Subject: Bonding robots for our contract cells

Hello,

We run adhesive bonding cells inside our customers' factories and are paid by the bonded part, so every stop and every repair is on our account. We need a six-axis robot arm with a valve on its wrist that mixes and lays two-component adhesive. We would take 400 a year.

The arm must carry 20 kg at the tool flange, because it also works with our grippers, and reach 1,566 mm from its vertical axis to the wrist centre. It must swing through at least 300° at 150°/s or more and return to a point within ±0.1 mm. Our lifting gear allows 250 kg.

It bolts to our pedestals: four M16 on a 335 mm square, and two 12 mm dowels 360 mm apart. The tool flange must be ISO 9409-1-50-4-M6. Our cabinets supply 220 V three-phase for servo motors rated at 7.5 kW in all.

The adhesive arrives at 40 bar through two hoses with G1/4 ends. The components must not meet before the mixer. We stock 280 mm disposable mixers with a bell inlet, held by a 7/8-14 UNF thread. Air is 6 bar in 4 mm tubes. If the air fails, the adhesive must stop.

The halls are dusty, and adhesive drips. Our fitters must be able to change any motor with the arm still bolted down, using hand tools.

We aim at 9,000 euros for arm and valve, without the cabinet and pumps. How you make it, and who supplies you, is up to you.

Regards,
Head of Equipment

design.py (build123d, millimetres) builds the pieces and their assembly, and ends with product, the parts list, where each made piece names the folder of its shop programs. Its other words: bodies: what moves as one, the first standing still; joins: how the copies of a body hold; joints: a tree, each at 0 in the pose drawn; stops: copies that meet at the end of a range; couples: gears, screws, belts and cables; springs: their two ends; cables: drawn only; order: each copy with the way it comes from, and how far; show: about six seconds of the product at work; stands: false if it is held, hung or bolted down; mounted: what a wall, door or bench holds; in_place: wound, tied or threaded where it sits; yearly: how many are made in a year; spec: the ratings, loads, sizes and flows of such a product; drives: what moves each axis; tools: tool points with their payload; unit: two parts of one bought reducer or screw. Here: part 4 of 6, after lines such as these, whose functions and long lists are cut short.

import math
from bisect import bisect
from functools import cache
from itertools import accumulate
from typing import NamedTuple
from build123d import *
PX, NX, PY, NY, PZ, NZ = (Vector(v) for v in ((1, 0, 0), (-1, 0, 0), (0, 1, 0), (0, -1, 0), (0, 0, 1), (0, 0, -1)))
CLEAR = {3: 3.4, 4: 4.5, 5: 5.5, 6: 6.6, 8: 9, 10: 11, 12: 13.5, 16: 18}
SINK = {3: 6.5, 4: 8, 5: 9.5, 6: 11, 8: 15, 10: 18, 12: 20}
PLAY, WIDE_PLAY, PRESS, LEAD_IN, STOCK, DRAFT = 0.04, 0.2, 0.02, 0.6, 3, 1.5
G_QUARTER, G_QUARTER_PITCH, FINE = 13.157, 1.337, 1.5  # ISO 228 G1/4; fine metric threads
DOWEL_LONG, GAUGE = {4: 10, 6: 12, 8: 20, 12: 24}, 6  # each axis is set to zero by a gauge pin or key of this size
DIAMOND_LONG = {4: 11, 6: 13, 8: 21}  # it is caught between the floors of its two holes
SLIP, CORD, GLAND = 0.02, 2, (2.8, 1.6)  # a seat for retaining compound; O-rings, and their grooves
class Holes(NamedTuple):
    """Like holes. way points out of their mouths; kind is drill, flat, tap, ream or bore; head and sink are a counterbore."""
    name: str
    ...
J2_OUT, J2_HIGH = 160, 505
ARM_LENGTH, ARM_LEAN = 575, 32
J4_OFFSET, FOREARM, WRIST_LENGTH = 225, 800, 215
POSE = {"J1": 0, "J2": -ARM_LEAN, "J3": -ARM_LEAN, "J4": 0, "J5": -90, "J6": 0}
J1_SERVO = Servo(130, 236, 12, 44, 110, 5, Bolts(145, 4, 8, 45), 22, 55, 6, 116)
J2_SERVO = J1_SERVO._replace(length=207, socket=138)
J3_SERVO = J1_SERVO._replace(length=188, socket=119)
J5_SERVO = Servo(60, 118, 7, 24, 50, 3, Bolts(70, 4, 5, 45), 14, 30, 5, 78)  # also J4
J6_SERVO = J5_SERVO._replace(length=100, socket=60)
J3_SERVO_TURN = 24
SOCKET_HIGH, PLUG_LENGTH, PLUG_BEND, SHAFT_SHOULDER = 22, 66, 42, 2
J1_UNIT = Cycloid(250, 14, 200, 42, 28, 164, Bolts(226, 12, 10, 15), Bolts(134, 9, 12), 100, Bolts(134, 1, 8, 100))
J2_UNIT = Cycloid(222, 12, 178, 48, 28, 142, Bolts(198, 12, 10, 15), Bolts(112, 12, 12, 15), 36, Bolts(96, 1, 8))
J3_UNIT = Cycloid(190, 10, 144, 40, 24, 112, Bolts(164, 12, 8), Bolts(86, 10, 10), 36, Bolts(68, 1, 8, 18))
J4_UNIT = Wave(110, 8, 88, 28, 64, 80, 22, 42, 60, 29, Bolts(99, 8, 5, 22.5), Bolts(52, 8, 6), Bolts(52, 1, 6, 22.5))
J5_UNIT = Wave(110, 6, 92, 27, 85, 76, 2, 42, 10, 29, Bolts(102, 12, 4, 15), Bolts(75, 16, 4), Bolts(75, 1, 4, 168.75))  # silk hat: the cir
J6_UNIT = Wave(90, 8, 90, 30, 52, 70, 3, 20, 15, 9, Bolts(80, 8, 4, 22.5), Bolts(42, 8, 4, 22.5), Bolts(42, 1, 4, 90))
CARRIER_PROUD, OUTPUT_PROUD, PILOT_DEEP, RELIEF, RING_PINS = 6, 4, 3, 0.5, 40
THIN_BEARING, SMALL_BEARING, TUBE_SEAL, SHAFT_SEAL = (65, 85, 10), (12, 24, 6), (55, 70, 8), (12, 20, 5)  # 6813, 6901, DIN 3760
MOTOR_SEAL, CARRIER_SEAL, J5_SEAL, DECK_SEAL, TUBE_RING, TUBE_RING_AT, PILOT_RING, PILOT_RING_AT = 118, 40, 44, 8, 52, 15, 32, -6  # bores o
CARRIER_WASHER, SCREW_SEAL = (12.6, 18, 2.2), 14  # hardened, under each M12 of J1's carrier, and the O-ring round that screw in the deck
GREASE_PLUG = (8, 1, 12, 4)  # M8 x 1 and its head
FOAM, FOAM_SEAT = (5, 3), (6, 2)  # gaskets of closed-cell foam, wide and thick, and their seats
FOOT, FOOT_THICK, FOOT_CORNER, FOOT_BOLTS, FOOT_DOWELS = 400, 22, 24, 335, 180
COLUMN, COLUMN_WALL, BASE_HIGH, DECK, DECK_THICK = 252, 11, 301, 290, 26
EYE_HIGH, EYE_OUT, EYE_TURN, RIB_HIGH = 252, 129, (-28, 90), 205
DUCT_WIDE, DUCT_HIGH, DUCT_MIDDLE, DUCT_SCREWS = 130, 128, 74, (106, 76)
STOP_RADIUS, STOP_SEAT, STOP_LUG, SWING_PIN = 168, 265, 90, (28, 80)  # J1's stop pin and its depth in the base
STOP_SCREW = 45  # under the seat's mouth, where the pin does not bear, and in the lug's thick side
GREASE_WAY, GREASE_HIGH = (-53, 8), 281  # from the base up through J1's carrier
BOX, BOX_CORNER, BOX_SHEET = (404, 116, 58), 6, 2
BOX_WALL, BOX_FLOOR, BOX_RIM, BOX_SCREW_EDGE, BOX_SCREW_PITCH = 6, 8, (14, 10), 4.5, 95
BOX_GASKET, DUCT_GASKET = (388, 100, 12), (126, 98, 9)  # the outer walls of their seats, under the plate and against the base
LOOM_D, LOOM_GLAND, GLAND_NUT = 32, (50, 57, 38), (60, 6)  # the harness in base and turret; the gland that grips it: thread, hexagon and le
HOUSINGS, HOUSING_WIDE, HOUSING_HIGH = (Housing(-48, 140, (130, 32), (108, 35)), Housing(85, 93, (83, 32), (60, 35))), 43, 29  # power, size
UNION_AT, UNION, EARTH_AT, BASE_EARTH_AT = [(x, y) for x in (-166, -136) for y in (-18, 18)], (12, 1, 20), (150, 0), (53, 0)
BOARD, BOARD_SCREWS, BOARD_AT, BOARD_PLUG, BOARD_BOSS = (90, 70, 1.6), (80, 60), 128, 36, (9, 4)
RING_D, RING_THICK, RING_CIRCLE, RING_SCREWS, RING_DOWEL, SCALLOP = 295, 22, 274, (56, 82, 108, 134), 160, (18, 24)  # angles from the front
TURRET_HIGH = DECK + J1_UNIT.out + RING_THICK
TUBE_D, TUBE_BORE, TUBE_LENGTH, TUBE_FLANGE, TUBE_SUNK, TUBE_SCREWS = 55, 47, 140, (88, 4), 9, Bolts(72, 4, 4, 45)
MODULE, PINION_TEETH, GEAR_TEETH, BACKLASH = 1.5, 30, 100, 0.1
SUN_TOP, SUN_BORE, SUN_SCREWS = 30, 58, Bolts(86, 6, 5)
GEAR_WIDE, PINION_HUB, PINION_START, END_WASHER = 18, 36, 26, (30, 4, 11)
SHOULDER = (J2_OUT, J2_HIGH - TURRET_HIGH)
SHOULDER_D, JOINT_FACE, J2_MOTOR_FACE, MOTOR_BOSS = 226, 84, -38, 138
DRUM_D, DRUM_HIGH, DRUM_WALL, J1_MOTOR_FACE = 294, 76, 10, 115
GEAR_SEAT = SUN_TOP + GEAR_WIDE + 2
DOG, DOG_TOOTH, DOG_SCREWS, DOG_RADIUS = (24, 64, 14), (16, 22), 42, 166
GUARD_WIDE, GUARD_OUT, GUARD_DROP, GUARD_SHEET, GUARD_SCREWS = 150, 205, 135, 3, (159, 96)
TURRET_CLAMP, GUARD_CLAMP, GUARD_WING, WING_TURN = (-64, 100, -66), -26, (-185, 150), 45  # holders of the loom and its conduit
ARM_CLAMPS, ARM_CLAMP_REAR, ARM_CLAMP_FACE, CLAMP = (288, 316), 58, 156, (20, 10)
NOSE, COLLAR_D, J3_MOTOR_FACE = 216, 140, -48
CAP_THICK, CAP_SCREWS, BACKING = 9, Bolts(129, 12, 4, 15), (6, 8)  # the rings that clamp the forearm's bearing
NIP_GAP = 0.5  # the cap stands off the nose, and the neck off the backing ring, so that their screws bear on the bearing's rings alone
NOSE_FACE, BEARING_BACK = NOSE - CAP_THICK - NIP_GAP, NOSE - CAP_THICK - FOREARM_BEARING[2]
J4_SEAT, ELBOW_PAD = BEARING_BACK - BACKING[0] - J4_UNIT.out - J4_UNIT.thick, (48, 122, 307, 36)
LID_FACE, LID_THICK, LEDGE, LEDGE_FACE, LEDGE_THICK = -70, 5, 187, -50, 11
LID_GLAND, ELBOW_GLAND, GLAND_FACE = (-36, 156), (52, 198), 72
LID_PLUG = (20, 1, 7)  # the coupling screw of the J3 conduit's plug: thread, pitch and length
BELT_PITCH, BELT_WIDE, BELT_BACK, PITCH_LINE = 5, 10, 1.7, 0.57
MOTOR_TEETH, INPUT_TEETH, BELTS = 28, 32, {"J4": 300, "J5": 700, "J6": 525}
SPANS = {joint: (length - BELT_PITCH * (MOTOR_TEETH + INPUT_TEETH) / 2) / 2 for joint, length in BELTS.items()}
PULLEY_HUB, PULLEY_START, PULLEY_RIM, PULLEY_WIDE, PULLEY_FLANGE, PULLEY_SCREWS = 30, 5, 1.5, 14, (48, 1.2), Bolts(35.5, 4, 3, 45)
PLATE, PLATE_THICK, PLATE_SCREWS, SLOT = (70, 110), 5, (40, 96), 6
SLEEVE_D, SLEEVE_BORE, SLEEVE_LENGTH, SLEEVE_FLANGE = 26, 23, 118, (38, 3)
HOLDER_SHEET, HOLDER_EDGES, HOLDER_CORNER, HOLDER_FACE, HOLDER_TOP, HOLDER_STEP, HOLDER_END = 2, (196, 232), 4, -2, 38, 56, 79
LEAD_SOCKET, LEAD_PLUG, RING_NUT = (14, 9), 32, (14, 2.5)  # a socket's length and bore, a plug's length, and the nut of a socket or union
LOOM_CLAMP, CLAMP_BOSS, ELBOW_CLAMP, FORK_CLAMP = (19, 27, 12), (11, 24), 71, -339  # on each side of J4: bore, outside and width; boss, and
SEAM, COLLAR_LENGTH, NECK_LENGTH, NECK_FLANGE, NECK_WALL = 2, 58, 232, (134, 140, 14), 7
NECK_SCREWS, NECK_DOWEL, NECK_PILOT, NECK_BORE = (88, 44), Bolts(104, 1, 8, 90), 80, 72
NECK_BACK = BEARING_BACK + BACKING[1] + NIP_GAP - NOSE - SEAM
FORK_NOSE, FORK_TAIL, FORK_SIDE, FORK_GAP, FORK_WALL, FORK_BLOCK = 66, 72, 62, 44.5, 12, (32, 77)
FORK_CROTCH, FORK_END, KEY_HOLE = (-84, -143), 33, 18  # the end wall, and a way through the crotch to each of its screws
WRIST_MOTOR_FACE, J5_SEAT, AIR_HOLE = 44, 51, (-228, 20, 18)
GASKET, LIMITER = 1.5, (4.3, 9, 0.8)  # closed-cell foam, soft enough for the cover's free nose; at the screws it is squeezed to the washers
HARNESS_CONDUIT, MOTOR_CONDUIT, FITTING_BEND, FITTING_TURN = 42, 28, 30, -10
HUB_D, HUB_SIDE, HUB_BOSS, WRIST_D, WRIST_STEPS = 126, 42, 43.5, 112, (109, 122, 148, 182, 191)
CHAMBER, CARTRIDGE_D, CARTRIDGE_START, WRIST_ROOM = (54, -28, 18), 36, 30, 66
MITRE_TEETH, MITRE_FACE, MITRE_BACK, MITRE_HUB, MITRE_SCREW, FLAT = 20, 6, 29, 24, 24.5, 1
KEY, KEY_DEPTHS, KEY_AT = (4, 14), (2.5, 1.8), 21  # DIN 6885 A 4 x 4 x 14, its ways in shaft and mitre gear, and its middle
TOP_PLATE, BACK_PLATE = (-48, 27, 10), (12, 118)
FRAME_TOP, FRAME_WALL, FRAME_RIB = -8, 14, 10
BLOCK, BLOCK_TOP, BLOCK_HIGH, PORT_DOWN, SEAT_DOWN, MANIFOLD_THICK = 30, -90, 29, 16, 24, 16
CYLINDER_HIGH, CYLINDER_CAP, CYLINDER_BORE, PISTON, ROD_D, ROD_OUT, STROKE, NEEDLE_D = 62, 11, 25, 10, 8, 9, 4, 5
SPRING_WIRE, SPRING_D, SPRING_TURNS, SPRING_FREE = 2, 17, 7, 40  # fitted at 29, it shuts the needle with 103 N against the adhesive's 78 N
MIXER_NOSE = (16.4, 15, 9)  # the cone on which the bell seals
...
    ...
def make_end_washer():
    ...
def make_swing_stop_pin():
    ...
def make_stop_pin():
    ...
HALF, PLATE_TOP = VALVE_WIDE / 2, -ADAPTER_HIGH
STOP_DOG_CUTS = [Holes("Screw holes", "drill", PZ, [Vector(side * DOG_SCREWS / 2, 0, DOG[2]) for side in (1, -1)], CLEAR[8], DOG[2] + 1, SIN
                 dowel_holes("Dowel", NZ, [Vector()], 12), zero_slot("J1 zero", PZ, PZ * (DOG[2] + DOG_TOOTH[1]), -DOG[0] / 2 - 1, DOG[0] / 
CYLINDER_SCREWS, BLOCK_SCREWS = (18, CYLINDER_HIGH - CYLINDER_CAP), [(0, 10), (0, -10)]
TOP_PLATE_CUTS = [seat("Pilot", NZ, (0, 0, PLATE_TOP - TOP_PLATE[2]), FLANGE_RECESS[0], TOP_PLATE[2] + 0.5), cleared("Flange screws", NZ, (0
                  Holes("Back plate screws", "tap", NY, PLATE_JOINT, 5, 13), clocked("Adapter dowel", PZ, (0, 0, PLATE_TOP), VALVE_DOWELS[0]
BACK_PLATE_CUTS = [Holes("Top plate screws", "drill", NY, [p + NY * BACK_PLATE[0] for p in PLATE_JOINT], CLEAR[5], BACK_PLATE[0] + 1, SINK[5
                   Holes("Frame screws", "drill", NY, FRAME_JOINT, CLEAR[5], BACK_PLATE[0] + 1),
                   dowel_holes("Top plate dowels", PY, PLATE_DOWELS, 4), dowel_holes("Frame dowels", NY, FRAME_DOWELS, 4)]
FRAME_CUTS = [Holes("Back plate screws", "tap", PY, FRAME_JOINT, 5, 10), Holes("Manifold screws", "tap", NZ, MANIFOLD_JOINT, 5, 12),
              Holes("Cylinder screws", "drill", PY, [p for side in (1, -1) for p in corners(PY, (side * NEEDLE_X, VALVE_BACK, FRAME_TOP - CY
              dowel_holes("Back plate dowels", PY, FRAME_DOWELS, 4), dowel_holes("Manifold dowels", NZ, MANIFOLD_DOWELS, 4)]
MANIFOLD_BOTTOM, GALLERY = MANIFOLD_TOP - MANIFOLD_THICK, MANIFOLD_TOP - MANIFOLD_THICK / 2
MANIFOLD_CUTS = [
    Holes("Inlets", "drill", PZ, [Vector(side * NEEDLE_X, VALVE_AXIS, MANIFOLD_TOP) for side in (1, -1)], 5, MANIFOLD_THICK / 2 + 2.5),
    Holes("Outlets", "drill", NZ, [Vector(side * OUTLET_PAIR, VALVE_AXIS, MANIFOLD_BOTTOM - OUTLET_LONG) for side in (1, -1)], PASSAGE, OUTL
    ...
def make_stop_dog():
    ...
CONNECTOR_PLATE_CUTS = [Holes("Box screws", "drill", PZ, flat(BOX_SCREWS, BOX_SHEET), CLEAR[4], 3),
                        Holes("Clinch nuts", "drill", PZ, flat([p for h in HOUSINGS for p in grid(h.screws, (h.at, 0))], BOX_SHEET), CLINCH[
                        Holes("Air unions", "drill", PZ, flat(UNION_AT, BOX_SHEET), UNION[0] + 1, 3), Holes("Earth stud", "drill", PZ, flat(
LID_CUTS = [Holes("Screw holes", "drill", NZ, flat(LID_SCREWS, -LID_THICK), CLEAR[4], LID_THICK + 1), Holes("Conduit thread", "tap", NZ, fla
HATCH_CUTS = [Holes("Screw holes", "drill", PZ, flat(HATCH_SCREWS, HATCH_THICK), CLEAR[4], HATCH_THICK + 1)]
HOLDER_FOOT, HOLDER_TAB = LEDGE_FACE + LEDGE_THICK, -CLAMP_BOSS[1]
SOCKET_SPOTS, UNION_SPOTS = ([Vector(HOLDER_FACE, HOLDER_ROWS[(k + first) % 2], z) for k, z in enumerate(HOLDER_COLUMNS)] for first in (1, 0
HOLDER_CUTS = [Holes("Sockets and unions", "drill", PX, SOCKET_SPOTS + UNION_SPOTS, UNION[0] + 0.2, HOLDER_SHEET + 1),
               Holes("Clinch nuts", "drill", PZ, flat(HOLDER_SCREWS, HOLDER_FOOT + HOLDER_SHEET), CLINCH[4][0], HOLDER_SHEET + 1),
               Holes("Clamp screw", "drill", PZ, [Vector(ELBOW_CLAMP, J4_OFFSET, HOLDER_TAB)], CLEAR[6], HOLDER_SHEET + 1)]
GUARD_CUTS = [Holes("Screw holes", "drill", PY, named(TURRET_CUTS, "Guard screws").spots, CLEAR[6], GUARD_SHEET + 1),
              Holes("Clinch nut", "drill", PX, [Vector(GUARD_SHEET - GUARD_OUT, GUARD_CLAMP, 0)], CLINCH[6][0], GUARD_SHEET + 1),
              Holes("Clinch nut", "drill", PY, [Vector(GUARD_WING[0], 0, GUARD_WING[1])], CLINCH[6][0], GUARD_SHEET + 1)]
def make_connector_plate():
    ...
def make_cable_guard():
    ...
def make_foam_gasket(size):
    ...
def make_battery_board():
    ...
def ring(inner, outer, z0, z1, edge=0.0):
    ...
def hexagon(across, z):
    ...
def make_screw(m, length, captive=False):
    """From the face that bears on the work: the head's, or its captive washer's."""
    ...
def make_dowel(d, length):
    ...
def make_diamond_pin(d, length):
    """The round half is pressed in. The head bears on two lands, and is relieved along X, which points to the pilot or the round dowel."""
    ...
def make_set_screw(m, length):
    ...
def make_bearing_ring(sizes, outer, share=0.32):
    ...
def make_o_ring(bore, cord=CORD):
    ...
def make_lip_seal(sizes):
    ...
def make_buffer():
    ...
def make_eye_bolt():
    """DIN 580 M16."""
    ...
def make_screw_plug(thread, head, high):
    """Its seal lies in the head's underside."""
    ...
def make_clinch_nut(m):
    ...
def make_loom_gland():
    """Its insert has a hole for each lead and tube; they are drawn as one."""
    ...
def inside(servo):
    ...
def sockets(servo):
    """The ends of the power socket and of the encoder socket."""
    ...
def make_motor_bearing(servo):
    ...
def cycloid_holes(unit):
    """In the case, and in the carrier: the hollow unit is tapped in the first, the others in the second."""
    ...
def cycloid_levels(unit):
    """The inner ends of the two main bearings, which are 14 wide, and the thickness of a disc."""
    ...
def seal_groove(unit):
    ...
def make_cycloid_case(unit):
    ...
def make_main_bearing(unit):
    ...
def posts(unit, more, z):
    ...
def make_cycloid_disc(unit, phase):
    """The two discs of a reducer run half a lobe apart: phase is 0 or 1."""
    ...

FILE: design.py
def make_carrier(unit):
    (low, high, _), seat_d, bore = cycloid_levels(unit), unit.carrier - 6, unit.input + 0.1
    through = TUBE_D + 0.4 if unit is J1_UNIT else 20
    with BuildPart() as carrier:
        revolve(turned([(bore, high), (seat_d, high), (seat_d, high + 14.05), (unit.carrier - PLAY, high + 14.05), (unit.carrier - PLAY, unit.out, 0.6), (through, unit.out), (through, high + 10), (bore, high + 10)]), Axis.Z)
        extrude(posts(unit, 0, low), high - low)
        add(ring(bore, seat_d, 2 - unit.back, low))
        machine(cycloid_holes(unit)[1])
    return carrier.part


SUN_HOLES = [tapped("Centre gear screws", NZ, (0, 0, -RING_THICK - SUN_TOP), SUN_SCREWS, 10)]
END_SCREW_GRIP = 27


def make_sun_sleeve():
    with BuildPart() as sun:
        add(ring(SUN_BORE, J1_UNIT.input - PLAY, -RING_THICK - SUN_TOP, cycloid_levels(J1_UNIT)[1] + 9.9, 0.6))
        machine(SUN_HOLES)
    return sun.part


def make_input_gear(unit, servo, motor_face):
    """From the motor's flange, on whose shaft it sits."""
    start, end = servo.spigot + SHAFT_SHOULDER + 8, JOINT_FACE - motor_face + cycloid_levels(unit)[1] + 9.9
    with BuildPart() as gear:
        revolve(turned([(servo.shaft, start, 0.6), (unit.input, start, 0.6), (unit.input, end, 0.6), (SINK[6], end), (SINK[6], servo.reach + END_SCREW_GRIP), (CLEAR[6], servo.reach + END_SCREW_GRIP),
                        (CLEAR[6], servo.reach), (servo.shaft, servo.reach)]), Axis.Z)
        extrude(keyway(servo, start, PLAY), servo.reach - start, mode=Mode.SUBTRACT)
    return gear.part


def wave_holes(unit):
    """In the case, the output and the wave generator."""
    return ([cleared("Case screws", NZ, (0, 0, -unit.thick), unit.case_screws, unit.thick + (unit.out if unit is J6_UNIT else 0))], [tapped("Output screws", PZ, (0, 0, unit.out), unit.out_screws, 9.5), clocked("Dowel", PZ, (0, 0, unit.out), unit.dowel)],
            [] if unit is J6_UNIT else [tapped("Pulley screws", NZ, (0, 0, -unit.tail), PULLEY_SCREWS, 6)])


def make_circular_spline(unit):
    front, body_d = unit.out - OUTPUT_PROUD, unit.body - PLAY
    race = [(unit.output + 16, front), (unit.output + 16, front - 9), (unit.output + 0.4, front - 9)] if unit is J6_UNIT else [(unit.output + 0.4, front)]
    flange = [(unit.flange, -unit.thick, 0.4), (unit.flange, 0, 0.4), (body_d, 0)] if unit.flange > unit.body else [(body_d, -unit.thick, 0.4)]
    with BuildPart() as case:
        revolve(turned([(unit.input + 0.1, -unit.thick - unit.back), (unit.cover - PLAY, -unit.thick - unit.back, 0.5), (unit.cover - PLAY, -unit.thick), *flange, (body_d, front, 0.6), *race,
                        (unit.output + 0.4, -unit.thick), (unit.input + 0.1, -unit.thick)]), Axis.Z)
        machine(wave_holes(unit)[0])
        if unit is J6_UNIT:
            machine([Holes("Grease screw", "flat", way, [way * unit.body / 2 + PZ * (front - 6)], 5, 1.5) for way in (PX, PY, NX, NY)])
    return case.part


def make_crossed_roller(unit):
    return ring(unit.output + 0.02, unit.output + 16, unit.out - OUTPUT_PROUD - 9, unit.out - OUTPUT_PROUD, 0.3)


def make_flexspline(unit):
    d, floor, bore = unit.output - PLAY, unit.out - 13, SLEEVE_D + 0.2 if unit is J4_UNIT else 16
    with BuildPart() as cup:
        revolve(turned([(d - 2, 0.1 - unit.thick), (d, 0.1 - unit.thick), (d, unit.out, 0.5), (bore, unit.out), (bore, floor), (d - 2, floor)]), Axis.Z)
        machine(wave_holes(unit)[1])
    return cup.part


HAT, HAT_RACE = 62, (80, 15)  # the silk hat's spline, and its bearing's race


def make_hat_flexspline(unit):
    with BuildPart() as hat:
        revolve(turned([(unit.input + 0.1, -unit.thick - unit.back), (unit.cover, -unit.thick - unit.back, 0.5), (unit.cover, -unit.thick), (unit.flange, -unit.thick, 0.4), (unit.flange, 0, 0.4), (HAT, 0),
                        (HAT, unit.out - 3), (HAT - 1, unit.out - 3), (HAT - 1, -unit.thick), (unit.input + 0.1, -unit.thick)]), Axis.Z)
        machine(wave_holes(unit)[0])
    return hat.part

def make_hat_bearing(unit):
    return ring(HAT_RACE[0], unit.body - PLAY, 0, HAT_RACE[1], 0.4)


def make_hat_output(unit):
    (race, long), d = HAT_RACE, unit.output - PLAY
    return turned_piece([(HAT + 0.2, 0.5), (race - PLAY, 0.5), (race - PLAY, long + 0.1), (d, long + 0.1), (d, unit.out, 0.5), (0, unit.out), (0, unit.out - 2.5), (HAT + 0.2, unit.out - 2.5)], wave_holes(unit)[1])


def make_wave_generator(unit):
    d = unit.input - PLAY
    cam, low, end = (HAT - 1.2, unit.out - 13, unit.out - 4) if unit is J5_UNIT else (unit.output - 2.2, 0.1 - unit.thick, 7)
    with BuildPart() as generator:
        revolve(turned([(unit.bore, -unit.tail), (d, -unit.tail, 0.3), (d, low), (cam, low), (cam, low + 8), (d, low + 8), (d, end), (unit.bore, end)]), Axis.Z)
        if unit is J6_UNIT:
            extrude(oblong(unit.bore / 2 - FLAT + 0.03, unit.bore / 2 + 1, -4, 4, plane=Plane.XY.offset(1 - unit.tail)), unit.tail + 6)
        machine(wave_holes(unit)[2])
    return generator.part


def make_belt(joint):
    """About the input pulley, with the motor toward -X; its teeth are left off."""
    def loop(more):
        big, small, span = pulley_d(INPUT_TEETH) / 2 + more, pulley_d(MOTOR_TEETH) / 2 + more, SPANS[joint]
        lean = 90 + math.degrees(math.asin((big - small) / span))
        a, b = polar(big, lean), polar(small, lean, (-span, 0))
        with BuildSketch() as sketch:
            with BuildLine():
                ThreePointArc(a, (big, 0), (a[0], -a[1]))
                Line((a[0], -a[1]), (b[0], -b[1]))
                ThreePointArc((b[0], -b[1]), (-span - small, 0), b)
                Line(b, a)
            make_face()
        return sketch.sketch
    with BuildPart() as belt:
        extrude(loop(BELT_BACK), BELT_WIDE, dir=PZ)
        extrude(loop(0.02), BELT_WIDE, dir=PZ, mode=Mode.SUBTRACT)
    return belt.part


MITRE_HOLES = [Holes("Set screw", "tap", PX, [Vector(MITRE_HUB / 2, 0, MITRE_SCREW)], 4, 5)]


def make_mitre_gear():
    """Its cone's apex is the origin."""
    pitch, slant = MODULE * MITRE_TEETH / 2, 0.5 ** 0.5
    cone, toe = pitch / slant, 1 - MITRE_FACE * slant / pitch
    flank = [(cone - 1.6 * MODULE, None), *involute(MITRE_TEETH / slant, MODULE, 0.16)]
    flank[0] = (flank[0][0], flank[1][1])

    def tooth_end(size):
        points = [(r, side * a) for side, run in ((-1, flank), (1, flank[::-1])) for r, a in run]
        return Wire.make_polygon([Vector(pitch + (u - cone) * slant, v, pitch - (u - cone) * slant) * size for u, v in (polar(r, a) for r, a in points)])

    def on_cone(rise, size):
        return 2 * (pitch + rise * slant) * size, (pitch - rise * slant) * size

    with BuildPart() as gear:
        heel, back = on_cone(-1.25 * MODULE, 1.01), on_cone(-2.6 * MODULE, 1.01)
        revolve(turned([(SMALL_BEARING[0], on_cone(-1.25 * MODULE, toe - 0.01)[1]), on_cone(-1.25 * MODULE, toe - 0.01), heel, back, (MITRE_HUB, back[1] + 0.5), (MITRE_HUB, MITRE_BACK, 0.5), (SMALL_BEARING[0], MITRE_BACK)]), Axis.Z)
        with PolarLocations(0, MITRE_TEETH):
            add(Solid.make_loft([tooth_end(toe), tooth_end(1)], ruled=True))
        extrude(oblong(0, SMALL_BEARING[0] / 2 + KEY_DEPTHS[1], -KEY[0] / 2, KEY[0] / 2), MITRE_BACK, mode=Mode.SUBTRACT)
        machine(MITRE_HOLES)
    return gear.part


def make_gear_key():
    with BuildPart() as key:
        extrude(KEY_SEAT.outline, KEY[0])
    return key.part


def make_harness_fitting():
    d = HARNESS_CONDUIT
    with BuildPart() as fitting:
        revolve(turned([(0, -10), (36, -10, 0.8), (36, 0), (d + 6, 0), (d + 6, 16, 2), (d + 0.4, 16), (d + 0.4, 6), (0, 6)]), Axis.Z)
        extrude(hexagon(d + 8, 0), 5)
        Hole(15.5, 12)
    return fitting.part


def make_lid_socket():
    with BuildPart() as socket:
        revolve(turned([(0, -7), (25, -7, 0.8), (25, 0), (0, 0)]), Axis.Z)
        extrude(hexagon(MOTOR_CONDUIT + 4, 0), 4)
        extrude(disc(LID_PLUG[0], PZ, (0, 0, -7)), 2, mode=Mode.SUBTRACT)
        extrude(disc(LID_PLUG[0], PZ, (0, 0, 4)), -LID_PLUG[2] - 0.5, mode=Mode.SUBTRACT)
    return socket.part


def make_conduit_elbow():
    """The plug of the lid's socket. Its coupling screw turns on it and is drawn in one with it, and the contacts of both are left off."""
    d, (bore, _, long), end = MOTOR_CONDUIT, LID_PLUG, facing(PX, (FITTING_BEND, 0, FITTING_BEND + 4))
    with BuildPart() as elbow:
        revolve(turned([(0, 4 - long), (bore, 4 - long, 0.5), (bore, 4), (d, 4), (d, 5), (bore - 3, 5), (bore - 3, 1), (0, 1)]), Axis.Z)
        revolve(disc(d, PZ, (0, 0, 5), bore), Axis((FITTING_BEND - 1, 0, 5), PY), 90)
        add(ring(bore, d + 5, -1, 4).moved(end.location))
        add(ring(d + 0.4, d + 5, 4, 16, 1).moved(end.location))
    return elbow.part


CLAMP_AXIS = CLAMP[1] + HARNESS_CONDUIT / 2 + 1


def make_conduit_clamp(bore=HARNESS_CONDUIT + 1):
    with BuildPart() as clamp:
        Cylinder(CLAMP[0] / 2, CLAMP[1] + 2, align=(Align.CENTER, Align.CENTER, Align.MIN))
        extrude(disc(HARNESS_CONDUIT + 9, PX, (0, 0, CLAMP_AXIS)), CLAMP[0] / 2 - 1, both=True)
        extrude(disc(bore, PX, (0, 0, CLAMP_AXIS)), CLAMP[0], both=True, mode=Mode.SUBTRACT)
        machine([Holes("Screw", "drill", PZ, [PZ * 2 * CLAMP_AXIS], CLEAR[6], 2 * CLAMP_AXIS, SINK[6], 2 * CLAMP_AXIS - CLAMP[1] + 6)])
    return clamp.part


def make_socket(housing, *contacts):
    """contacts: rows of pins, as (middle, pitch along, pitch across, columns, rows, diameter)."""
    half, wide, (window, across) = housing.long / 2, HOUSING_WIDE / 2, housing.window
    with BuildPart() as socket:
        extrude(oblong(-half, half, -wide, wide, 5), 4)
        extrude(oblong(10 - half, half - 10, -wide, wide, 4), HOUSING_HIGH)
        extrude(oblong(14 - half, half - 14, -17.5, 17.5, 2, Plane.XY.offset(HOUSING_HIGH)), -12, mode=Mode.SUBTRACT)
        extrude(oblong(3 - window / 2, window / 2 - 3, 1.5 - across / 2, across / 2 - 1.5, 2), -10)
        extrude(oblong(14 - half, 18 - half, -3, 3, plane=Plane.XY.offset(HOUSING_HIGH - 12)), 11)  # key
        extrude(oblong(18 - half, half - 18, wide, wide + 5, 2, Plane.XY.offset(12)), 22)  # locking lever, on the long side
        with BuildSketch(Plane.XY.offset(HOUSING_HIGH - 12)):
            for middle, *grid_, d in contacts:
                with Locations((middle, 0)), GridLocations(*grid_):
                    Circle(d / 2)
        extrude(amount=9)
        machine([Holes("Screws", "drill", PZ, flat(grid(housing.screws), 4), CLEAR[4], 4)])
    return socket.part


LOOM_CLAMP_HOLES = [Holes("Boss", "tap", NZ, [Vector()], 6, 10.5)]


def make_loom_clamp():
    """Shut, with its lining; its hinge and latch are plain lugs."""
    (bore, outside, wide), (boss, axis) = LOOM_CLAMP, CLAMP_BOSS
    with BuildPart() as clamp:
        extrude(disc(boss, PZ, (0, 0, 0)), axis - bore / 2 - 1)
        extrude(disc(outside, PX, (0, 0, axis)), wide / 2, both=True)
        extrude(slots([(0, 0)], outside + 9, 6, facing(PX, (0, 0, axis))), wide / 2 - 1, both=True)
        extrude(disc(bore, PX, (0, 0, axis)), wide, both=True, mode=Mode.SUBTRACT)
        machine(LOOM_CLAMP_HOLES)
    return clamp.part


def make_lead_socket():
    (long, bore), thread = LEAD_SOCKET, UNION[0]
    return turned_piece([(0, 4 - long), (6, 4 - long), (6, -long), (thread, -long, 0.6), (thread, 0), (thread + 2, 0), (thread + 2, 1.5, 0.4), (bore, 1.5), (bore, -long / 2), (0, -long / 2)])


def make_lead_plug():
    (long, bore), end = LEAD_SOCKET, LEAD_PLUG
    return turned_piece([(0, -long / 2), (bore - PLAY, -long / 2, 0.5), (bore - PLAY, 1.5), (12, 1.5, 0.5), (12, end - 8, 1), (9, end - 8), (8, end), (6, end), (6, end - 4), (0, end - 4)])


LOCK_WASHER, LUG_THICK, LUG_LONG = 0.6, 0.8, 16


def make_lock_washer():
    with BuildPart() as washer:
        with BuildSketch():
            Circle(5)
            Circle(2.65, mode=Mode.SUBTRACT)
            with PolarLocations(5, 10):
                Rectangle(2.4, 0.8, mode=Mode.SUBTRACT)
        extrude(amount=LOCK_WASHER)
    return washer.part


def make_earth_lug():
    with BuildPart() as lug:
        with BuildSketch():
            Circle(5)
            Rectangle(10, 4, align=(Align.MAX, Align.CENTER))
            Circle(2.65, mode=Mode.SUBTRACT)
        extrude(amount=LUG_THICK)
        extrude(disc(5, PX, (-LUG_LONG, 0, 2.6), 3.6), 8)
    return lug.part


def make_nut(m, across, high):
    with BuildPart() as nut:
        extrude(hexagon(across, 0), high)
        Hole(m / 2)
    return nut.part


def make_air_union():
    thread, _, long = UNION
    with BuildPart() as union:
        revolve(turned([(0, -long), (thread, -long, 0.6), (thread, 1), (11, 1), (11, 11, 0.6), (0, 11)]), Axis.Z)
        extrude(hexagon(14, 0), 5)
        revolve(turned([(0, -long), (4, -long), (4, 12 - long), (3, 12 - long), (3, -1), (4, -1), (4, 11), (0, 11)]), Axis.Z, mode=Mode.SUBTRACT)
    return union.part


CYLINDER_HOLES = [Holes("Frame screws", "tap", PY, corners(PY, (0, BLOCK / 2, -CYLINDER_HIGH / 2), CYLINDER_SCREWS), 4, 7),
                  Holes("Ports", "tap", NY, [Vector(x, -BLOCK / 2, z) for x, z in ((-7, -CYLINDER_CAP / 2), (7, CYLINDER_CAP / 2 - CYLINDER_HIGH))], 5, 4.5)]
ROD_HOLES = [Holes("Coupler thread", "tap", NZ, [NZ * (CYLINDER_HIGH + ROD_OUT)], 4, 9)]


def make_cylinder_caps():
    with BuildPart() as caps:
        for z in (-CYLINDER_CAP, -CYLINDER_HIGH):
            extrude(oblong(-BLOCK / 2, BLOCK / 2, -BLOCK / 2, BLOCK / 2, 2, Plane.XY.offset(z)), CYLINDER_CAP)
        with BuildSketch(Plane.XY.offset(-1)):
            with GridLocations(22, 22, 2, 2):
                Circle(1.5)
        extrude(amount=2 - CYLINDER_HIGH)
        extrude(hexagon(13, -CYLINDER_HIGH), -4)
        extrude(disc(ROD_D + 0.06, PZ, (0, 0, -CYLINDER_CAP)), -CYLINDER_HIGH, mode=Mode.SUBTRACT)
        machine(CYLINDER_HOLES)
    return caps.part


def make_cylinder_barrel():
    with BuildPart() as barrel:
        with BuildSketch(Plane.XY.offset(-CYLINDER_CAP)):
            RectangleRounded(BLOCK - 1, BLOCK - 1, 3)
            Circle(CYLINDER_BORE / 2, mode=Mode.SUBTRACT)
            with GridLocations(22, 22, 2, 2):
                Circle(1.6, mode=Mode.SUBTRACT)
        extrude(amount=2 * CYLINDER_CAP - CYLINDER_HIGH)
    return barrel.part


PISTON_TOP = CYLINDER_CAP - CYLINDER_HIGH + 1 + PISTON


def make_cylinder_rod():
    """The needle seats while the piston is still 1 off the cap."""
    top, piston = -CYLINDER_CAP - STROKE, CYLINDER_BORE - 0.06
    return turned_piece([(0, top), (ROD_D, top), (ROD_D, PISTON_TOP), (piston, PISTON_TOP), (piston, PISTON_TOP - PISTON), (ROD_D, PISTON_TOP - PISTON), (ROD_D, -CYLINDER_HIGH - ROD_OUT, 0.4),
                         (0, -CYLINDER_HIGH - ROD_OUT)], ROD_HOLES)


def make_closing_spring():
    """The turn at each end is closed, and those between them work."""
    start, closed, working = PISTON_TOP + SPRING_WIRE / 2, SPRING_WIRE + 0.1, SPRING_TURNS - 2
    gap = (-CYLINDER_CAP - PISTON_TOP - SPRING_WIRE - closed * SPRING_TURNS) / working
    turns = [k / 12 for k in range(12 * SPRING_TURNS + 1)]
    with BuildPart() as spring:
        with BuildLine():
            coil = Spline([(*polar((SPRING_D - SPRING_WIRE) / 2, 360 * n), start + closed * n + gap * min(max(n - 1, 0), working)) for n in turns])
        with BuildSketch(Plane(coil @ 0, z_dir=coil % 0)):
            Circle(SPRING_WIRE / 2)
        sweep(is_frenet=True)
    return spring.part


def make_air_elbow():
    with BuildPart() as elbow:
        revolve(turned([(0, -3.5), (5, -3.5), (5, 0), (9, 0), (9, 14, 1.5), (0, 14)]), Axis.Z)
        add(spun([(0, 0), (8.4, 0), (8.4, 13), (9.6, 13), (9.6, 16), (4, 16), (4, 6), (0, 6)], PX, (0, 0, 8.5)))
    return elbow.part


def make_packing_gland():
    with BuildPart() as gland:
        revolve(turned([(0, -GLAND_STUD), (12, -GLAND_STUD, 0.6), (12, 0), (0, 0)]), Axis.Z)
        extrude(hexagon(19, 0), 3)
        Hole(NEEDLE_D / 2 + 0.02)
    return gland.part


HOSE_BEND, HOSE_END, HOSE_D = 17, 88, 15


def make_hose_fitting():
    with BuildPart() as fitting:
        revolve(turned([(0, -HOSE_STUD), (G_QUARTER, -HOSE_STUD, 0.7), (G_QUARTER, 0), (16, 0), (16, HOSE_BEND + 8, 4), (0, HOSE_BEND + 8)]), Axis.Z)
        extrude(hexagon(18, 0), 6)
        along = facing(PX, (0, 0, HOSE_BEND))
        add(spun([(0, 0), (14.5, 0), (14.5, 52), (19, 54), (19, HOSE_END, 1.5), (0, HOSE_END)], PX, along.origin))
        for start, long, across in ((20, 19, 20), (42, 8, 18)):
            extrude(along * hexagon(across, start), long)
        extrude(disc(6.5, PZ, (0, 0, -HOSE_STUD)), HOSE_STUD + HOSE_BEND + 3.5, mode=Mode.SUBTRACT)
        extrude(disc(6, PX, along.origin), HOSE_END, mode=Mode.SUBTRACT)
    return fitting.part


def make_mixer():
    """From the mouth of its bell. The first blade stands between the two outlets."""
    (bell, high), (root, tip, long) = MIXER_BELL, MIXER_NOSE
    with BuildPart() as mixer:
        revolve(turned([(tip + (root - tip) * MIXER_ON / long, 0), (bell, 0), (bell, -high), (MIXER_D, -high - BELL_CONE), (MIXER_D, 14 - MIXER_LONG), (10, -MIXER_LONG), (6, -MIXER_LONG),
                        (MIXER_BORE, 15 - MIXER_LONG), (MIXER_BORE, -MIXER_ON - 4), (tip, -MIXER_ON)]), Axis.Z)
        with Locations(*[Location((0, 0, -MIXER_ON - 5 - 10.5 * k), (0, 0, 90 * k)) for k in range(24)]):
            Box(1.2, MIXER_BORE + 2, 9)
    return mixer.part


# Where the links stand
def side_view(y, z):
    return Plane((0, y, z), x_dir=NY, z_dir=NX).location


def on(frame, way, at, turn=0):
    return frame * facing(way, at).location * Rot(0, 0, turn)


def mouths(frame, holes, lift=None, turn=0):
    """A place at each hole: on its counterbore's floor, or `lift` out from its mouth."""
    return [on(frame, holes.way, spot + holes.way * (-holes.sink if lift is None else lift), turn) for spot in holes.spots]


ELBOW_Y, ELBOW_Z = polar(ARM_LENGTH, 90 - ARM_LEAN, (-J2_OUT, J2_HIGH))
WRIST_Y, WRIST_Z = ELBOW_Y - FOREARM, ELBOW_Z + J4_OFFSET
FLOOR, TURRET, ARM = Location(), side_view(0, TURRET_HIGH), side_view(-J2_OUT, J2_HIGH) * Rot(0, 0, 90 + ARM_LEAN)
ELBOW, NECK, FORK = side_view(ELBOW_Y, ELBOW_Z), side_view(ELBOW_Y - NOSE - SEAM, WRIST_Z), side_view(WRIST_Y, WRIST_Z)
WRIST, TOOL = FORK * Rot(0, 0, POSE["J5"]), Pos(0, WRIST_Y, WRIST_Z - WRIST_LENGTH)
JUNCTION = on(FLOOR, PY, (0, FOOT / 2 - 2, DUCT_MIDDLE))
PANEL, PCB = JUNCTION * Pos(0, 0, BOX[2]), JUNCTION * Pos(BOARD_AT, 0, BOX_FLOOR + BOARD_BOSS[1])
BOX_AT, SEATED = on(PANEL, NZ, (0, 0, 0)), Pos(0, 0, -(FOAM[1] + FOAM_SEAT[1]) / 2)
EARTHS = [on(PANEL, NZ, (*EARTH_AT, 0)), on(JUNCTION, PZ, (*BASE_EARTH_AT, BOX_FLOOR), -90)]
CLINCH_NUTS = [on(PANEL, NZ, spot + NZ * BOX_SHEET) for spot in CONNECTOR_PLATE_CUTS[1].spots]
TUBE, RING = Pos(0, 0, DECK - TUBE_SUNK), Pos(0, 0, DECK + J1_UNIT.out)
GEAR, DOG_AT = Pos(0, 0, TURRET_HIGH + SUN_TOP), on(FLOOR, NZ, (0, -DOG_RADIUS, TURRET_HIGH))
MOTORS = {"J1": on(TURRET, NY, J1_MOTOR_AT, -90), "J2": on(TURRET, PZ, J2_MOTOR_AT, 180), "J3": on(ELBOW, PZ, J3_MOTOR_AT, -90 - J3_SERVO_TURN),
          "J4": on(ELBOW, PX, J4_MOTOR_AT, -90), "J5": on(FORK, PZ, J5_MOTOR_AT, 180), "J6": on(FORK, NZ, J6_MOTOR_AT, 180)}
SERVOS = {"J1": J1_SERVO, "J2": J2_SERVO, "J3": J3_SERVO, "J4": J5_SERVO, "J5": J5_SERVO, "J6": J6_SERVO}
MITRE_TURN = 180 / MITRE_TEETH
STACK, CROSS, DRIVE = on(WRIST, PX, (0, 0, 0)), on(WRIST, NZ, (0, 0, 0)), on(WRIST, PX, (0, 0, 0), MITRE_TURN)
UNITS = {"J1": on(RING, NZ, (0, 0, 0)), "J2": on(TURRET, PZ, (*SHOULDER, JOINT_FACE)), "J3": on(ELBOW, PZ, (0, 0, JOINT_FACE)),
         "J4": on(ELBOW, PX, (J4_SEAT + J4_UNIT.thick, J4_OFFSET, 0)), "J5": on(FORK, NZ, (0, 0, J5_SEAT)), "J6": STACK * Pos(0, 0, J6_FACE)}
CYCLOIDS = {"J1": J1_UNIT, "J2": J2_UNIT, "J3": J3_UNIT}
CARRIERS = {"J1": UNITS["J1"], "J2": ARM * Pos(0, 0, JOINT_FACE), "J3": ARM * Pos(ARM_LENGTH, 0, JOINT_FACE)}
J5_OUTPUT_AT, BACKING_AT = on(WRIST, NZ, (0, 0, J5_SEAT)), on(NECK, PX, (NECK_BACK - NIP_GAP - sum(BACKING), 0, 0))
CAP_AT, FOREARM_BEARING_AT = (on(ELBOW, PX, (x, J4_OFFSET, 0)) for x in (NOSE - CAP_THICK, BEARING_BACK))
PINION_AT = MOTORS["J1"] * Pos(0, 0, J1_MOTOR_FACE - PINION_START) * Rot(180, 0, 0)
INPUT_PULLEYS = [on(UNITS["J4"], NZ, (0, 0, -J4_UNIT.tail)), on(UNITS["J5"], NZ, (0, 0, -J5_UNIT.tail)), CROSS * Pos(0, 0, CROSS_END)]
BRACKET, TRUNNION_AT = ELBOW * Pos(J4_MOTOR_AT), CROSS * Pos(0, 0, HUB_BOSS)
CARTRIDGE_AT, CLAMP_AT, FLANGE_AT = (STACK * Pos(0, 0, z) for z in (WRIST_STEPS[1], WRIST_STEPS[3], J6_FACE + J6_UNIT.out))
GENERATOR_END = DRIVE * Pos(0, 0, J6_FACE + 7)
COVERS = [on(FORK, way, way * (FORK_SIDE + LIMITER[2])) for way in (PZ, NZ)]
TUBE_GROMMET = on(FORK, PY, (AIR_HOLE[0], FORK_TAIL - 1.5, AIR_HOLE[1]))
SWING_PIN_AT, ARM_PINS = Pos(0, STOP_RADIUS, STOP_SEAT), mouths(ARM, named(ARM_CUTS, "Stop pins"))
HOLE_PLUGS = mouths(FORK, named(FORK_CUTS, "Key holes"), -39)
CARRIER_BOLTS = mouths(UNITS["J1"], cycloid_holes(J1_UNIT)[1][0])
GREASE_PORTS = [p for frame, cuts in ((TURRET, TURRET_CUTS), (ELBOW, ELBOW_CUTS), (FLOOR, BASE_CUTS), (WRIST, WRIST_CUTS)) for holes in cuts if holes.name.endswith("grease port") for p in mouths(frame, holes)]
BLOCKS = [TOOL * Pos(side * NEEDLE_X, VALVE_AXIS, BLOCK_TOP) * Rot(0, 0, 90 - 90 * side) for side in (1, -1)]
CYLINDERS = [TOOL * Pos(side * NEEDLE_X, VALVE_AXIS, FRAME_TOP) for side in (1, -1)]
HOSE_FITTINGS = [on(TOOL, way, way * HALF + Vector(0, VALVE_AXIS, BLOCK_TOP - PORT_DOWN), tilt) for way, tilt in zip((PX, NX), HOSE_TILTS)]
AIR_ELBOWS = [place for cylinder in CYLINDERS for place in mouths(cylinder, CYLINDER_HOLES[1], turn=90)]
OUTLET_AT = TOOL * Pos(0, VALVE_AXIS, MANIFOLD_BOTTOM)
POWER_PLUGS = [on(MOTORS[j], PX, sockets(SERVOS[j])[0], turn) for j, turn in (("J1", 60), ("J2", 0), ("J3", 125))]
ENCODER_PLUGS = [on(MOTORS[j], PX, sockets(SERVOS[j])[1], turn) for j, turn in (("J1", 60), ("J2", 0), ("J3", 140))]
LID_AT = ELBOW * Pos(0, 0, LID_FACE - LIMITER[2])
HARNESS_FITTING, MOTOR_FITTING = on(ELBOW, PZ, (*ELBOW_GLAND, GLAND_FACE)), on(LID_AT, NZ, (*LID_GLAND, -LID_THICK), FITTING_TURN)
CLAMPS = [*mouths(TURRET, named(TURRET_CUTS, "Clamp screw"), turn=180), on(TURRET, NX, (-GUARD_OUT, GUARD_CLAMP, 0), -90), on(TURRET, NY, (GUARD_WING[0], -GUARD_SHEET, GUARD_WING[1]), WING_TURN),
          *mouths(ARM, named(ARM_CUTS, "Clamp screws"))]
# The harness ends in sockets on the holder, under the elbow's hatch, and in one in the lid; the wrist's plugs pass its clamps and J4's sleeve
HATCH_PLACE, LEAD_SOCKETS, ELBOW_UNIONS = ELBOW * HATCH_PLANE.location, *([on(ELBOW, PX, spot) for spot in spots] for spots in (SOCKET_SPOTS, UNION_SPOTS))
LOOM_CLAMPS = [on(ELBOW, PZ, (ELBOW_CLAMP, J4_OFFSET, HOLDER_TAB)), on(FORK, NY, (FORK_CLAMP, math.sqrt(NECK_BORE ** 2 - CLAMP_BOSS[0] ** 2) / 2, 0))]
SMALL_BEARINGS = [*[CROSS * Pos(0, 0, z) for z in (CARTRIDGE_START, CROSS_COLLAR - SMALL_BEARING[2])], *[DRIVE * Pos(0, 0, z) for z in (CARTRIDGE_START, DRIVE_COLLAR - SMALL_BEARING[2])]]
THIN_BEARINGS = [Pos(0, 0, TURRET_HIGH + GEAR_SEAT), TRUNNION_AT]
PLATE_HOLES = [f for f in FORK_CUTS if f.name == "Plate screws"]
WASHERS, BRACKET_WASHERS = [p for holes in PLATE_HOLES for p in mouths(FORK, holes, PLATE_THICK)], mouths(ELBOW, named(ELBOW_CUTS, "Bracket screws"), PLATE_THICK)

# Socket cap screws of class 12.9: what each set holds, its thread and length, and its places
# All but the earth screws and those of covers go in with thread locker, as do the set screws; it is not drawn
# The nine of J1's carrier, at 65 kN each, hold 5,900 N m by friction, against J1's peak of 2,450
SCREWS = {
    "box": (6, 20, [JUNCTION * Pos(x, y, BOX_FLOOR) for x, y in grid(DUCT_SCREWS)]),
    "board": (3, 6, [PCB * Pos(x, y, BOARD[2]) for x, y in grid(BOARD_SCREWS)]),
    "sockets": (4, 8, mouths(PANEL, CONNECTOR_PLATE_CUTS[1], 4)),
    "earth": (5, 12, mouths(PANEL, CONNECTOR_PLATE_CUTS[3])),
    "base earth": (5, 16, [EARTHS[1] * Pos(0, 0, LOCK_WASHER + LUG_THICK)]),
    "panel": (4, 8, mouths(PANEL, CONNECTOR_PLATE_CUTS[0])),
    "tube": (4, 12, mouths(FLOOR, named(BASE_CUTS, "Tube screws"), TUBE_FLANGE[1])),
    "J1 carrier": (12, 80, [place * Pos(0, 0, CARRIER_WASHER[2]) for place in CARRIER_BOLTS]),
    "J1 case": (10, 25, mouths(RING, SWING_RING_CUTS[0])),
    "centre gear": (5, 16, mouths(GEAR, CENTRE_GEAR_CUTS[0])),
    "ring": (8, 40, mouths(TURRET, named(TURRET_CUTS, "Ring screws"))),
    "dog": (8, 20, mouths(DOG_AT, STOP_DOG_CUTS[0])),
    "guard": (6, 12, mouths(TURRET, named(TURRET_CUTS, "Guard screws"), GUARD_SHEET)),
    "pinion": (6, 40, [on(PINION_AT, NZ, (0, 0, END_WASHER[2] - END_WASHER[1]))]),
    **{f"{j} input": (6, 40, [MOTORS[j] * Pos(0, 0, SERVOS[j].reach + END_SCREW_GRIP)]) for j in ("J2", "J3")},
    **{f"{j} motor": (s.screws.m, 25 if s.frame > 100 else 12, mouths(MOTORS[j], cleared("", NZ, (0, 0, -s.flange), s.screws, 0))) for j, s in SERVOS.items()},
    "J2 case": (10, 30, mouths(TURRET, named(TURRET_CUTS, "J2 case screws"), J2_UNIT.thick)),
    "J2 carrier": (12, 35, mouths(ARM, named(ARM_CUTS, "J2 carrier screws"))),
    "J3 case": (8, 25, mouths(ELBOW, named(ELBOW_CUTS, "J3 case screws"), J3_UNIT.thick)),
    "J3 carrier": (10, 30, mouths(ARM, named(ARM_CUTS, "J3 carrier screws"))),
    **{key: (6, length, [place * Pos(0, 0, CLAMP[1] - 6) for place in places]) for key, length, places in (
        ("turret clamp", 16, CLAMPS[:1]), ("guard clamp", 12, CLAMPS[1:2]), ("wing clamp", 12, CLAMPS[2:3]), ("arm clamps", 16, CLAMPS[3:]))},
    "accessory": (8, 10, mouths(ELBOW, named(ELBOW_CUTS, "Accessory thread"))),
    "lid": (4, 12, mouths(LID_AT, LID_CUTS[0])),
    "hatch": (4, 10, mouths(HATCH_PLACE, HATCH_CUTS[0])),
    "holder": (4, 16, mouths(ELBOW, named(ELBOW_CUTS, "Holder screws"))),
    "elbow clamp": (6, 12, [on(LOOM_CLAMPS[0], NZ, (0, 0, -HOLDER_SHEET))]),
    "fork clamp": (6, 40, mouths(FORK, named(FORK_CUTS, "Clamp screw"))),
    "J4 plate": (6, 16, [place * Pos(0, 0, 1.6) for place in BRACKET_WASHERS]),
    "J5 plate": (5, 16, [place * Pos(0, 0, 1) for place in WASHERS[:4]]),
    "J6 plate": (5, 16, [place * Pos(0, 0, 1) for place in WASHERS[4:]]),
    "J4 case": (5, 16, mouths(ELBOW, named(ELBOW_CUTS, "J4 case screws"), J4_UNIT.thick)),
    "bearing cap": (4, 16, mouths(CAP_AT, BEARING_CAP_CUTS[0])),
    "J4 output": (6, 55, mouths(NECK, named(NECK_CUTS, "Screw seats"), -6)),

    "fork": (8, 50, [on(FORK, PX, spot + PX * FORK_END) for spot in named(FORK_CUTS, "Neck screws").spots]),
    "J5 case": (4, 12, mouths(FORK, named(FORK_CUTS, "J5 case screws"), J5_UNIT.thick)),
    "J5 output": (4, 16, mouths(WRIST, named(WRIST_CUTS, "Key holes"), -named(WRIST_CUTS, "Key holes").depth)),
    **{f"{j} pulley": (3, 8, mouths(place, INPUT_PULLEY_CUTS[0])) for j, place in zip(BELTS, INPUT_PULLEYS)},
    "trunnion": (4, 16, mouths(TRUNNION_AT, TRUNNION_CUTS[0])),
    "cartridge": (4, 12, mouths(CARTRIDGE_AT, CARTRIDGE_CUTS[0])),
    "wrist ring": (4, 20, mouths(CARTRIDGE_AT, WRIST_RING_CUTS[0])),
    "J6 case": (4, 50, mouths(CLAMP_AT, CLAMP_RING_CUTS[0])),
    "generator": (4, 8, [GENERATOR_END * Pos(0, 0, 1)]),
    "flange": (4, 20, mouths(FLANGE_AT, TOOL_FLANGE_CUTS[0])),
    "right cover": (4, 16, mouths(COVERS[0], COVER_CUTS[1])),
    "left cover": (4, 16, mouths(COVERS[1], COVER_CUTS[1])),
    "top plate": (6, 40, mouths(TOOL, TOP_PLATE_CUTS[1])),
    "back plate": (5, 16, mouths(TOOL, BACK_PLATE_CUTS[0])),
    "frame": (5, 20, mouths(TOOL, FRAME_CUTS[0], BACK_PLATE[0])),
    "cylinders": (4, 12, mouths(TOOL, FRAME_CUTS[2])),
    "blocks": (4, 16, mouths(TOOL, named(MANIFOLD_CUTS, "Block screws"))),
    "manifold": (5, 20, mouths(TOOL, named(MANIFOLD_CUTS, "Frame screws"))),
}
CAPTIVE = ("J4 output", "fork", "J5 output")


def pinned(frame, holes, host):
    """The dowel in the first of the holes: its diameter and length, its place, and the piece that it is pressed into."""
    return holes.d, DOWEL_LONG[holes.d], mouths(frame, holes, -DOWEL_LONG[holes.d] / 2)[:1], host


def diamond(frame, holes, host, turn=0, hole=0):
    """The same for a diamond pin, which is turned to its pilot or dowel."""
    return holes.d, DIAMOND_LONG[holes.d], [mouths(frame, holes, -DIAMOND_LONG[holes.d] / 2, turn)[hole]], host


# Where a close pilot or a round dowel places a piece, a diamond pin clocks it
DIAMONDS = {
    "J1": diamond(FLOOR, named(BASE_CUTS, "J1 dowel"), "Base-1", -J1_UNIT.dowel.phase),
    "J2": diamond(ARM, named(ARM_CUTS, "J2 dowel"), "Lower arm-1", -J2_UNIT.dowel.phase),
    "J3": diamond(ARM, named(ARM_CUTS, "J3 dowel"), "Lower arm-1", -J3_UNIT.dowel.phase),
    "J4": diamond(BACKING_AT, named(BACKING_RING_CUTS, "Dowel hole"), "Backing ring-1", -J4_UNIT.dowel.phase),
    "neck": diamond(BACKING_AT, clocked("Neck dowel", PZ, (0, 0, sum(BACKING)), J4_UNIT.dowel), "Backing ring-1", J4_UNIT.dowel.phase),
    "J5": diamond(WRIST, named(WRIST_CUTS, "J5 dowel"), "Wrist body-1", -J5_UNIT.dowel.phase),
    "J6": diamond(FLANGE_AT, named(TOOL_FLANGE_CUTS, "J6 dowel"), "Tool flange-1", -J6_UNIT.dowel.phase),
    "adapter": diamond(FLANGE_AT, named(TOOL_FLANGE_CUTS, "Pin hole"), "Tool flange-1"),
    "top plate": diamond(TOOL, named(ADAPTER_CUTS, "Top plate dowel"), "Adapter-1"),
    "back plate diamond": diamond(TOOL, named(TOP_PLATE_CUTS, "Back plate dowels"), "Top plate-1", hole=1),
    "frame diamond": diamond(TOOL, named(BACK_PLATE_CUTS, "Frame dowels"), "Back plate-1", 90, hole=1),
    "manifold diamond": diamond(TOOL, named(MANIFOLD_CUTS, "Frame dowels"), "Manifold-1", hole=1),
}
DOWELS = {
    "ring": pinned(RING, named(SWING_RING_CUTS, "Turret dowel"), "Swing ring-1"),
    "dog": pinned(TURRET, named(TURRET_CUTS, "Dog dowel"), "Turret-1"),
    "fork": pinned(NECK, named(NECK_CUTS, "Fork dowel"), "Neck-1"),
    "back plate": pinned(TOOL, named(TOP_PLATE_CUTS, "Back plate dowels"), "Top plate-1"),
    "frame": pinned(TOOL, named(BACK_PLATE_CUTS, "Frame dowels"), "Back plate-1"),
    "manifold": pinned(TOOL, named(MANIFOLD_CUTS, "Frame dowels"), "Manifold-1"),
    **DIAMONDS,
}


def screw_name(key):
    return f"{'Washer screw' if key in CAPTIVE else 'Screw'} M{SCREWS[key][0]}x{SCREWS[key][1]}"


def dowel_name(key):
    return f"{'Diamond pin' if key in DIAMONDS else 'Dowel'} {DOWELS[key][0]}x{DOWELS[key][1]}"


def screw_copies(m, length, captive=False):
    return copies(make_screw(m, length, captive), [place for key, (*size, places) in SCREWS.items() if (*size, key in CAPTIVE) == (m, length, captive) for place in places])


def dowel_copies(d, length, tight=0):
    return copies(make_dowel(d + tight, length), [place for key, (*size, places, _) in DOWELS.items() if size == [d, length] and key not in DIAMONDS for place in places])


def diamond_copies(d, length):
    return copies(make_diamond_pin(d, length), [place for *size, places, _ in DIAMONDS.values() if size == [d, length] for place in places])


def copies(piece, places):
    return [place * piece for place in places]


def motor_bearings(*joints):
    servo = SERVOS[joints[0]]
    room = inside(servo)
    return copies(make_motor_bearing(servo), [MOTORS[j] * Pos(0, 0, z) for j in joints for z in (room.front, room.cap)])


def main_bearings(joint):
    low, high, _ = cycloid_levels(CYCLOIDS[joint])
    return copies(make_main_bearing(CYCLOIDS[joint]), [UNITS[joint] * Pos(0, 0, z) for z in (low - 14, high)])


def cycloid_disc(joint, phase):
    low, _, thick = cycloid_levels(CYCLOIDS[joint])
    return CARRIERS[joint] * Pos(0, 0, low + phase * thick) * make_cycloid_disc(CYCLOIDS[joint], phase)


def case_seal(joint):
    return UNITS[joint] * Pos(0, 0, seal_groove(CYCLOIDS[joint])) * make_o_ring(CYCLOIDS[joint].body - 2 * CORD)


if __name__ == "__main__":
    small_motors, big_motors = [MOTORS["J4"], MOTORS["J5"]], [MOTORS[j] for j in CYCLOIDS]
    assembly = Compound(children=[
        FLOOR * make_base(),  # Base-1
        *copies(make_eye_bolt(), [on(FLOOR, way, way * EYE_OUT + PZ * EYE_HIGH, -turn) for way, turn in zip((PX, NX), EYE_TURN)]),  # Eye bolt
        BOX_AT * make_connector_box(),  # Connector box-1
        PANEL * SEATED * make_foam_gasket(BOX_GASKET),  # Box gasket-1
        on(JUNCTION, NZ, (0, 0, 0)) * SEATED * make_foam_gasket(DUCT_GASKET),  # Duct gasket-1
        PANEL * make_connector_plate(),  # Connector plate-1
        PANEL * Pos(HOUSINGS[0].at, 0, BOX_SHEET) * make_socket(HOUSINGS[0], (-22, 14.7, 10, 3, 3, 4), (20, 7, 9, 4, 3, 2.5), (42, 4, 4.6, 2, 6, 1.6)),  # Power socket-1
        PANEL * Pos(HOUSINGS[1].at, 0, BOX_SHEET) * make_socket(HOUSINGS[1], (1, 6.5, 4.6, 7, 6, 1.6)),  # Signal socket-1
        *copies(make_air_union(), [*mouths(PANEL, CONNECTOR_PLATE_CUTS[2]), *ELBOW_UNIONS]),  # Air union
        *copies(make_nut(UNION[0], 18, 6), [on(PANEL, NZ, (*at, 0)) for at in UNION_AT]),  # Union nut
        *copies(make_clinch_nut(4), [*CLINCH_NUTS, *mouths(ELBOW, named(HOLDER_CUTS, "Clinch nuts"))]),  # Clinch nut
        on(JUNCTION, NZ, (0, 0, 0)) * make_loom_gland(),  # Loom gland-1
        JUNCTION * Pos(0, 0, BOX_FLOOR) * make_nut(LOOM_GLAND[0], *GLAND_NUT),  # Gland nut-1
        *copies(make_lock_washer(), EARTHS),  # Earth lock washer
        *copies(make_earth_lug(), [place * Pos(0, 0, LOCK_WASHER) for place in EARTHS]),  # Earth lug
        EARTHS[0] * Pos(0, 0, LOCK_WASHER + LUG_THICK) * make_nut(5, 8, 4.7),  # Earth nut-1
        PCB * make_battery_board(),  # Battery board-1
        TUBE * make_cable_tube(),  # Cable tube-1
        TUBE * Pos(0, 0, TUBE_RING_AT) * make_o_ring(TUBE_RING),  # Tube O-ring-1
        SWING_PIN_AT * make_swing_stop_pin(),  # Swing stop pin-1
        on(SWING_PIN_AT, PX, ((SWING_PIN[0] - PLAY) / 2 + 12, 0, -STOP_SCREW)) * make_set_screw(8, 12),  # Stop set screw-1
        *copies(make_stop_pin(), ARM_PINS),  # Stop pin
        *copies(make_buffer(), [SWING_PIN_AT * Pos(0, 0, SWING_PIN_FREE), ARM_PINS[1]]),  # Buffer
        ARM_PINS[0] * make_buffer(),  # Shoulder buffer-1
        Pos(*GREASE_WAY, DECK - GLAND[1] / 2) * make_o_ring(DECK_SEAL),  # Deck O-ring-1
        UNITS["J1"] * make_cycloid_case(J1_UNIT),  # J1 reducer case-1
        *main_bearings("J1"),  # J1 main bearing
        cycloid_disc("J1", 0),  # J1 first disc-1
        cycloid_disc("J1", 1),  # J1 second disc-1
        CARRIERS["J1"] * make_carrier(J1_UNIT),  # J1 carrier-1
        UNITS["J1"] * make_sun_sleeve(),  # J1 reducer input-1
        *copies(ring(*CARRIER_WASHER[:2], 0, CARRIER_WASHER[2]), CARRIER_BOLTS),  # Carrier washer
        *copies(make_o_ring(SCREW_SEAL), mouths(FLOOR, named(BASE_CUTS, "Carrier screws"), -GLAND[1] / 2)),  # Screw O-ring
        case_seal("J1"),  # J1 O-ring-1
        RING * make_swing_ring(),  # Swing ring-1
        GEAR * make_centre_gear(),  # Centre gear-1
        *copies(make_bearing_ring(THIN_BEARING, False), THIN_BEARINGS),  # Thin bearing inner
        *copies(make_bearing_ring(THIN_BEARING, True), THIN_BEARINGS),  # Thin bearing outer
        Pos(0, 0, TURRET_HIGH + GEAR_SEAT + THIN_BEARING[2] + 2) * make_lip_seal(TUBE_SEAL),  # Lip seal-1
        TURRET * make_turret(),  # Turret-1
        DOG_AT * make_stop_dog(),  # Stop dog-1
        TURRET * make_cable_guard(),  # Cable guard-1
        *copies(make_clinch_nut(6), [place for holes in GUARD_CUTS[1:] for place in mouths(TURRET, holes)]),  # Guard nut
        *copies(make_screw_plug(GREASE_PLUG[0], *GREASE_PLUG[2:]), GREASE_PORTS),  # Grease plug
        PINION_AT * make_pinion(),  # Pinion-1
        PINION_AT * Pos(0, 0, END_WASHER[2] - END_WASHER[1]) * make_end_washer(),  # End washer-1
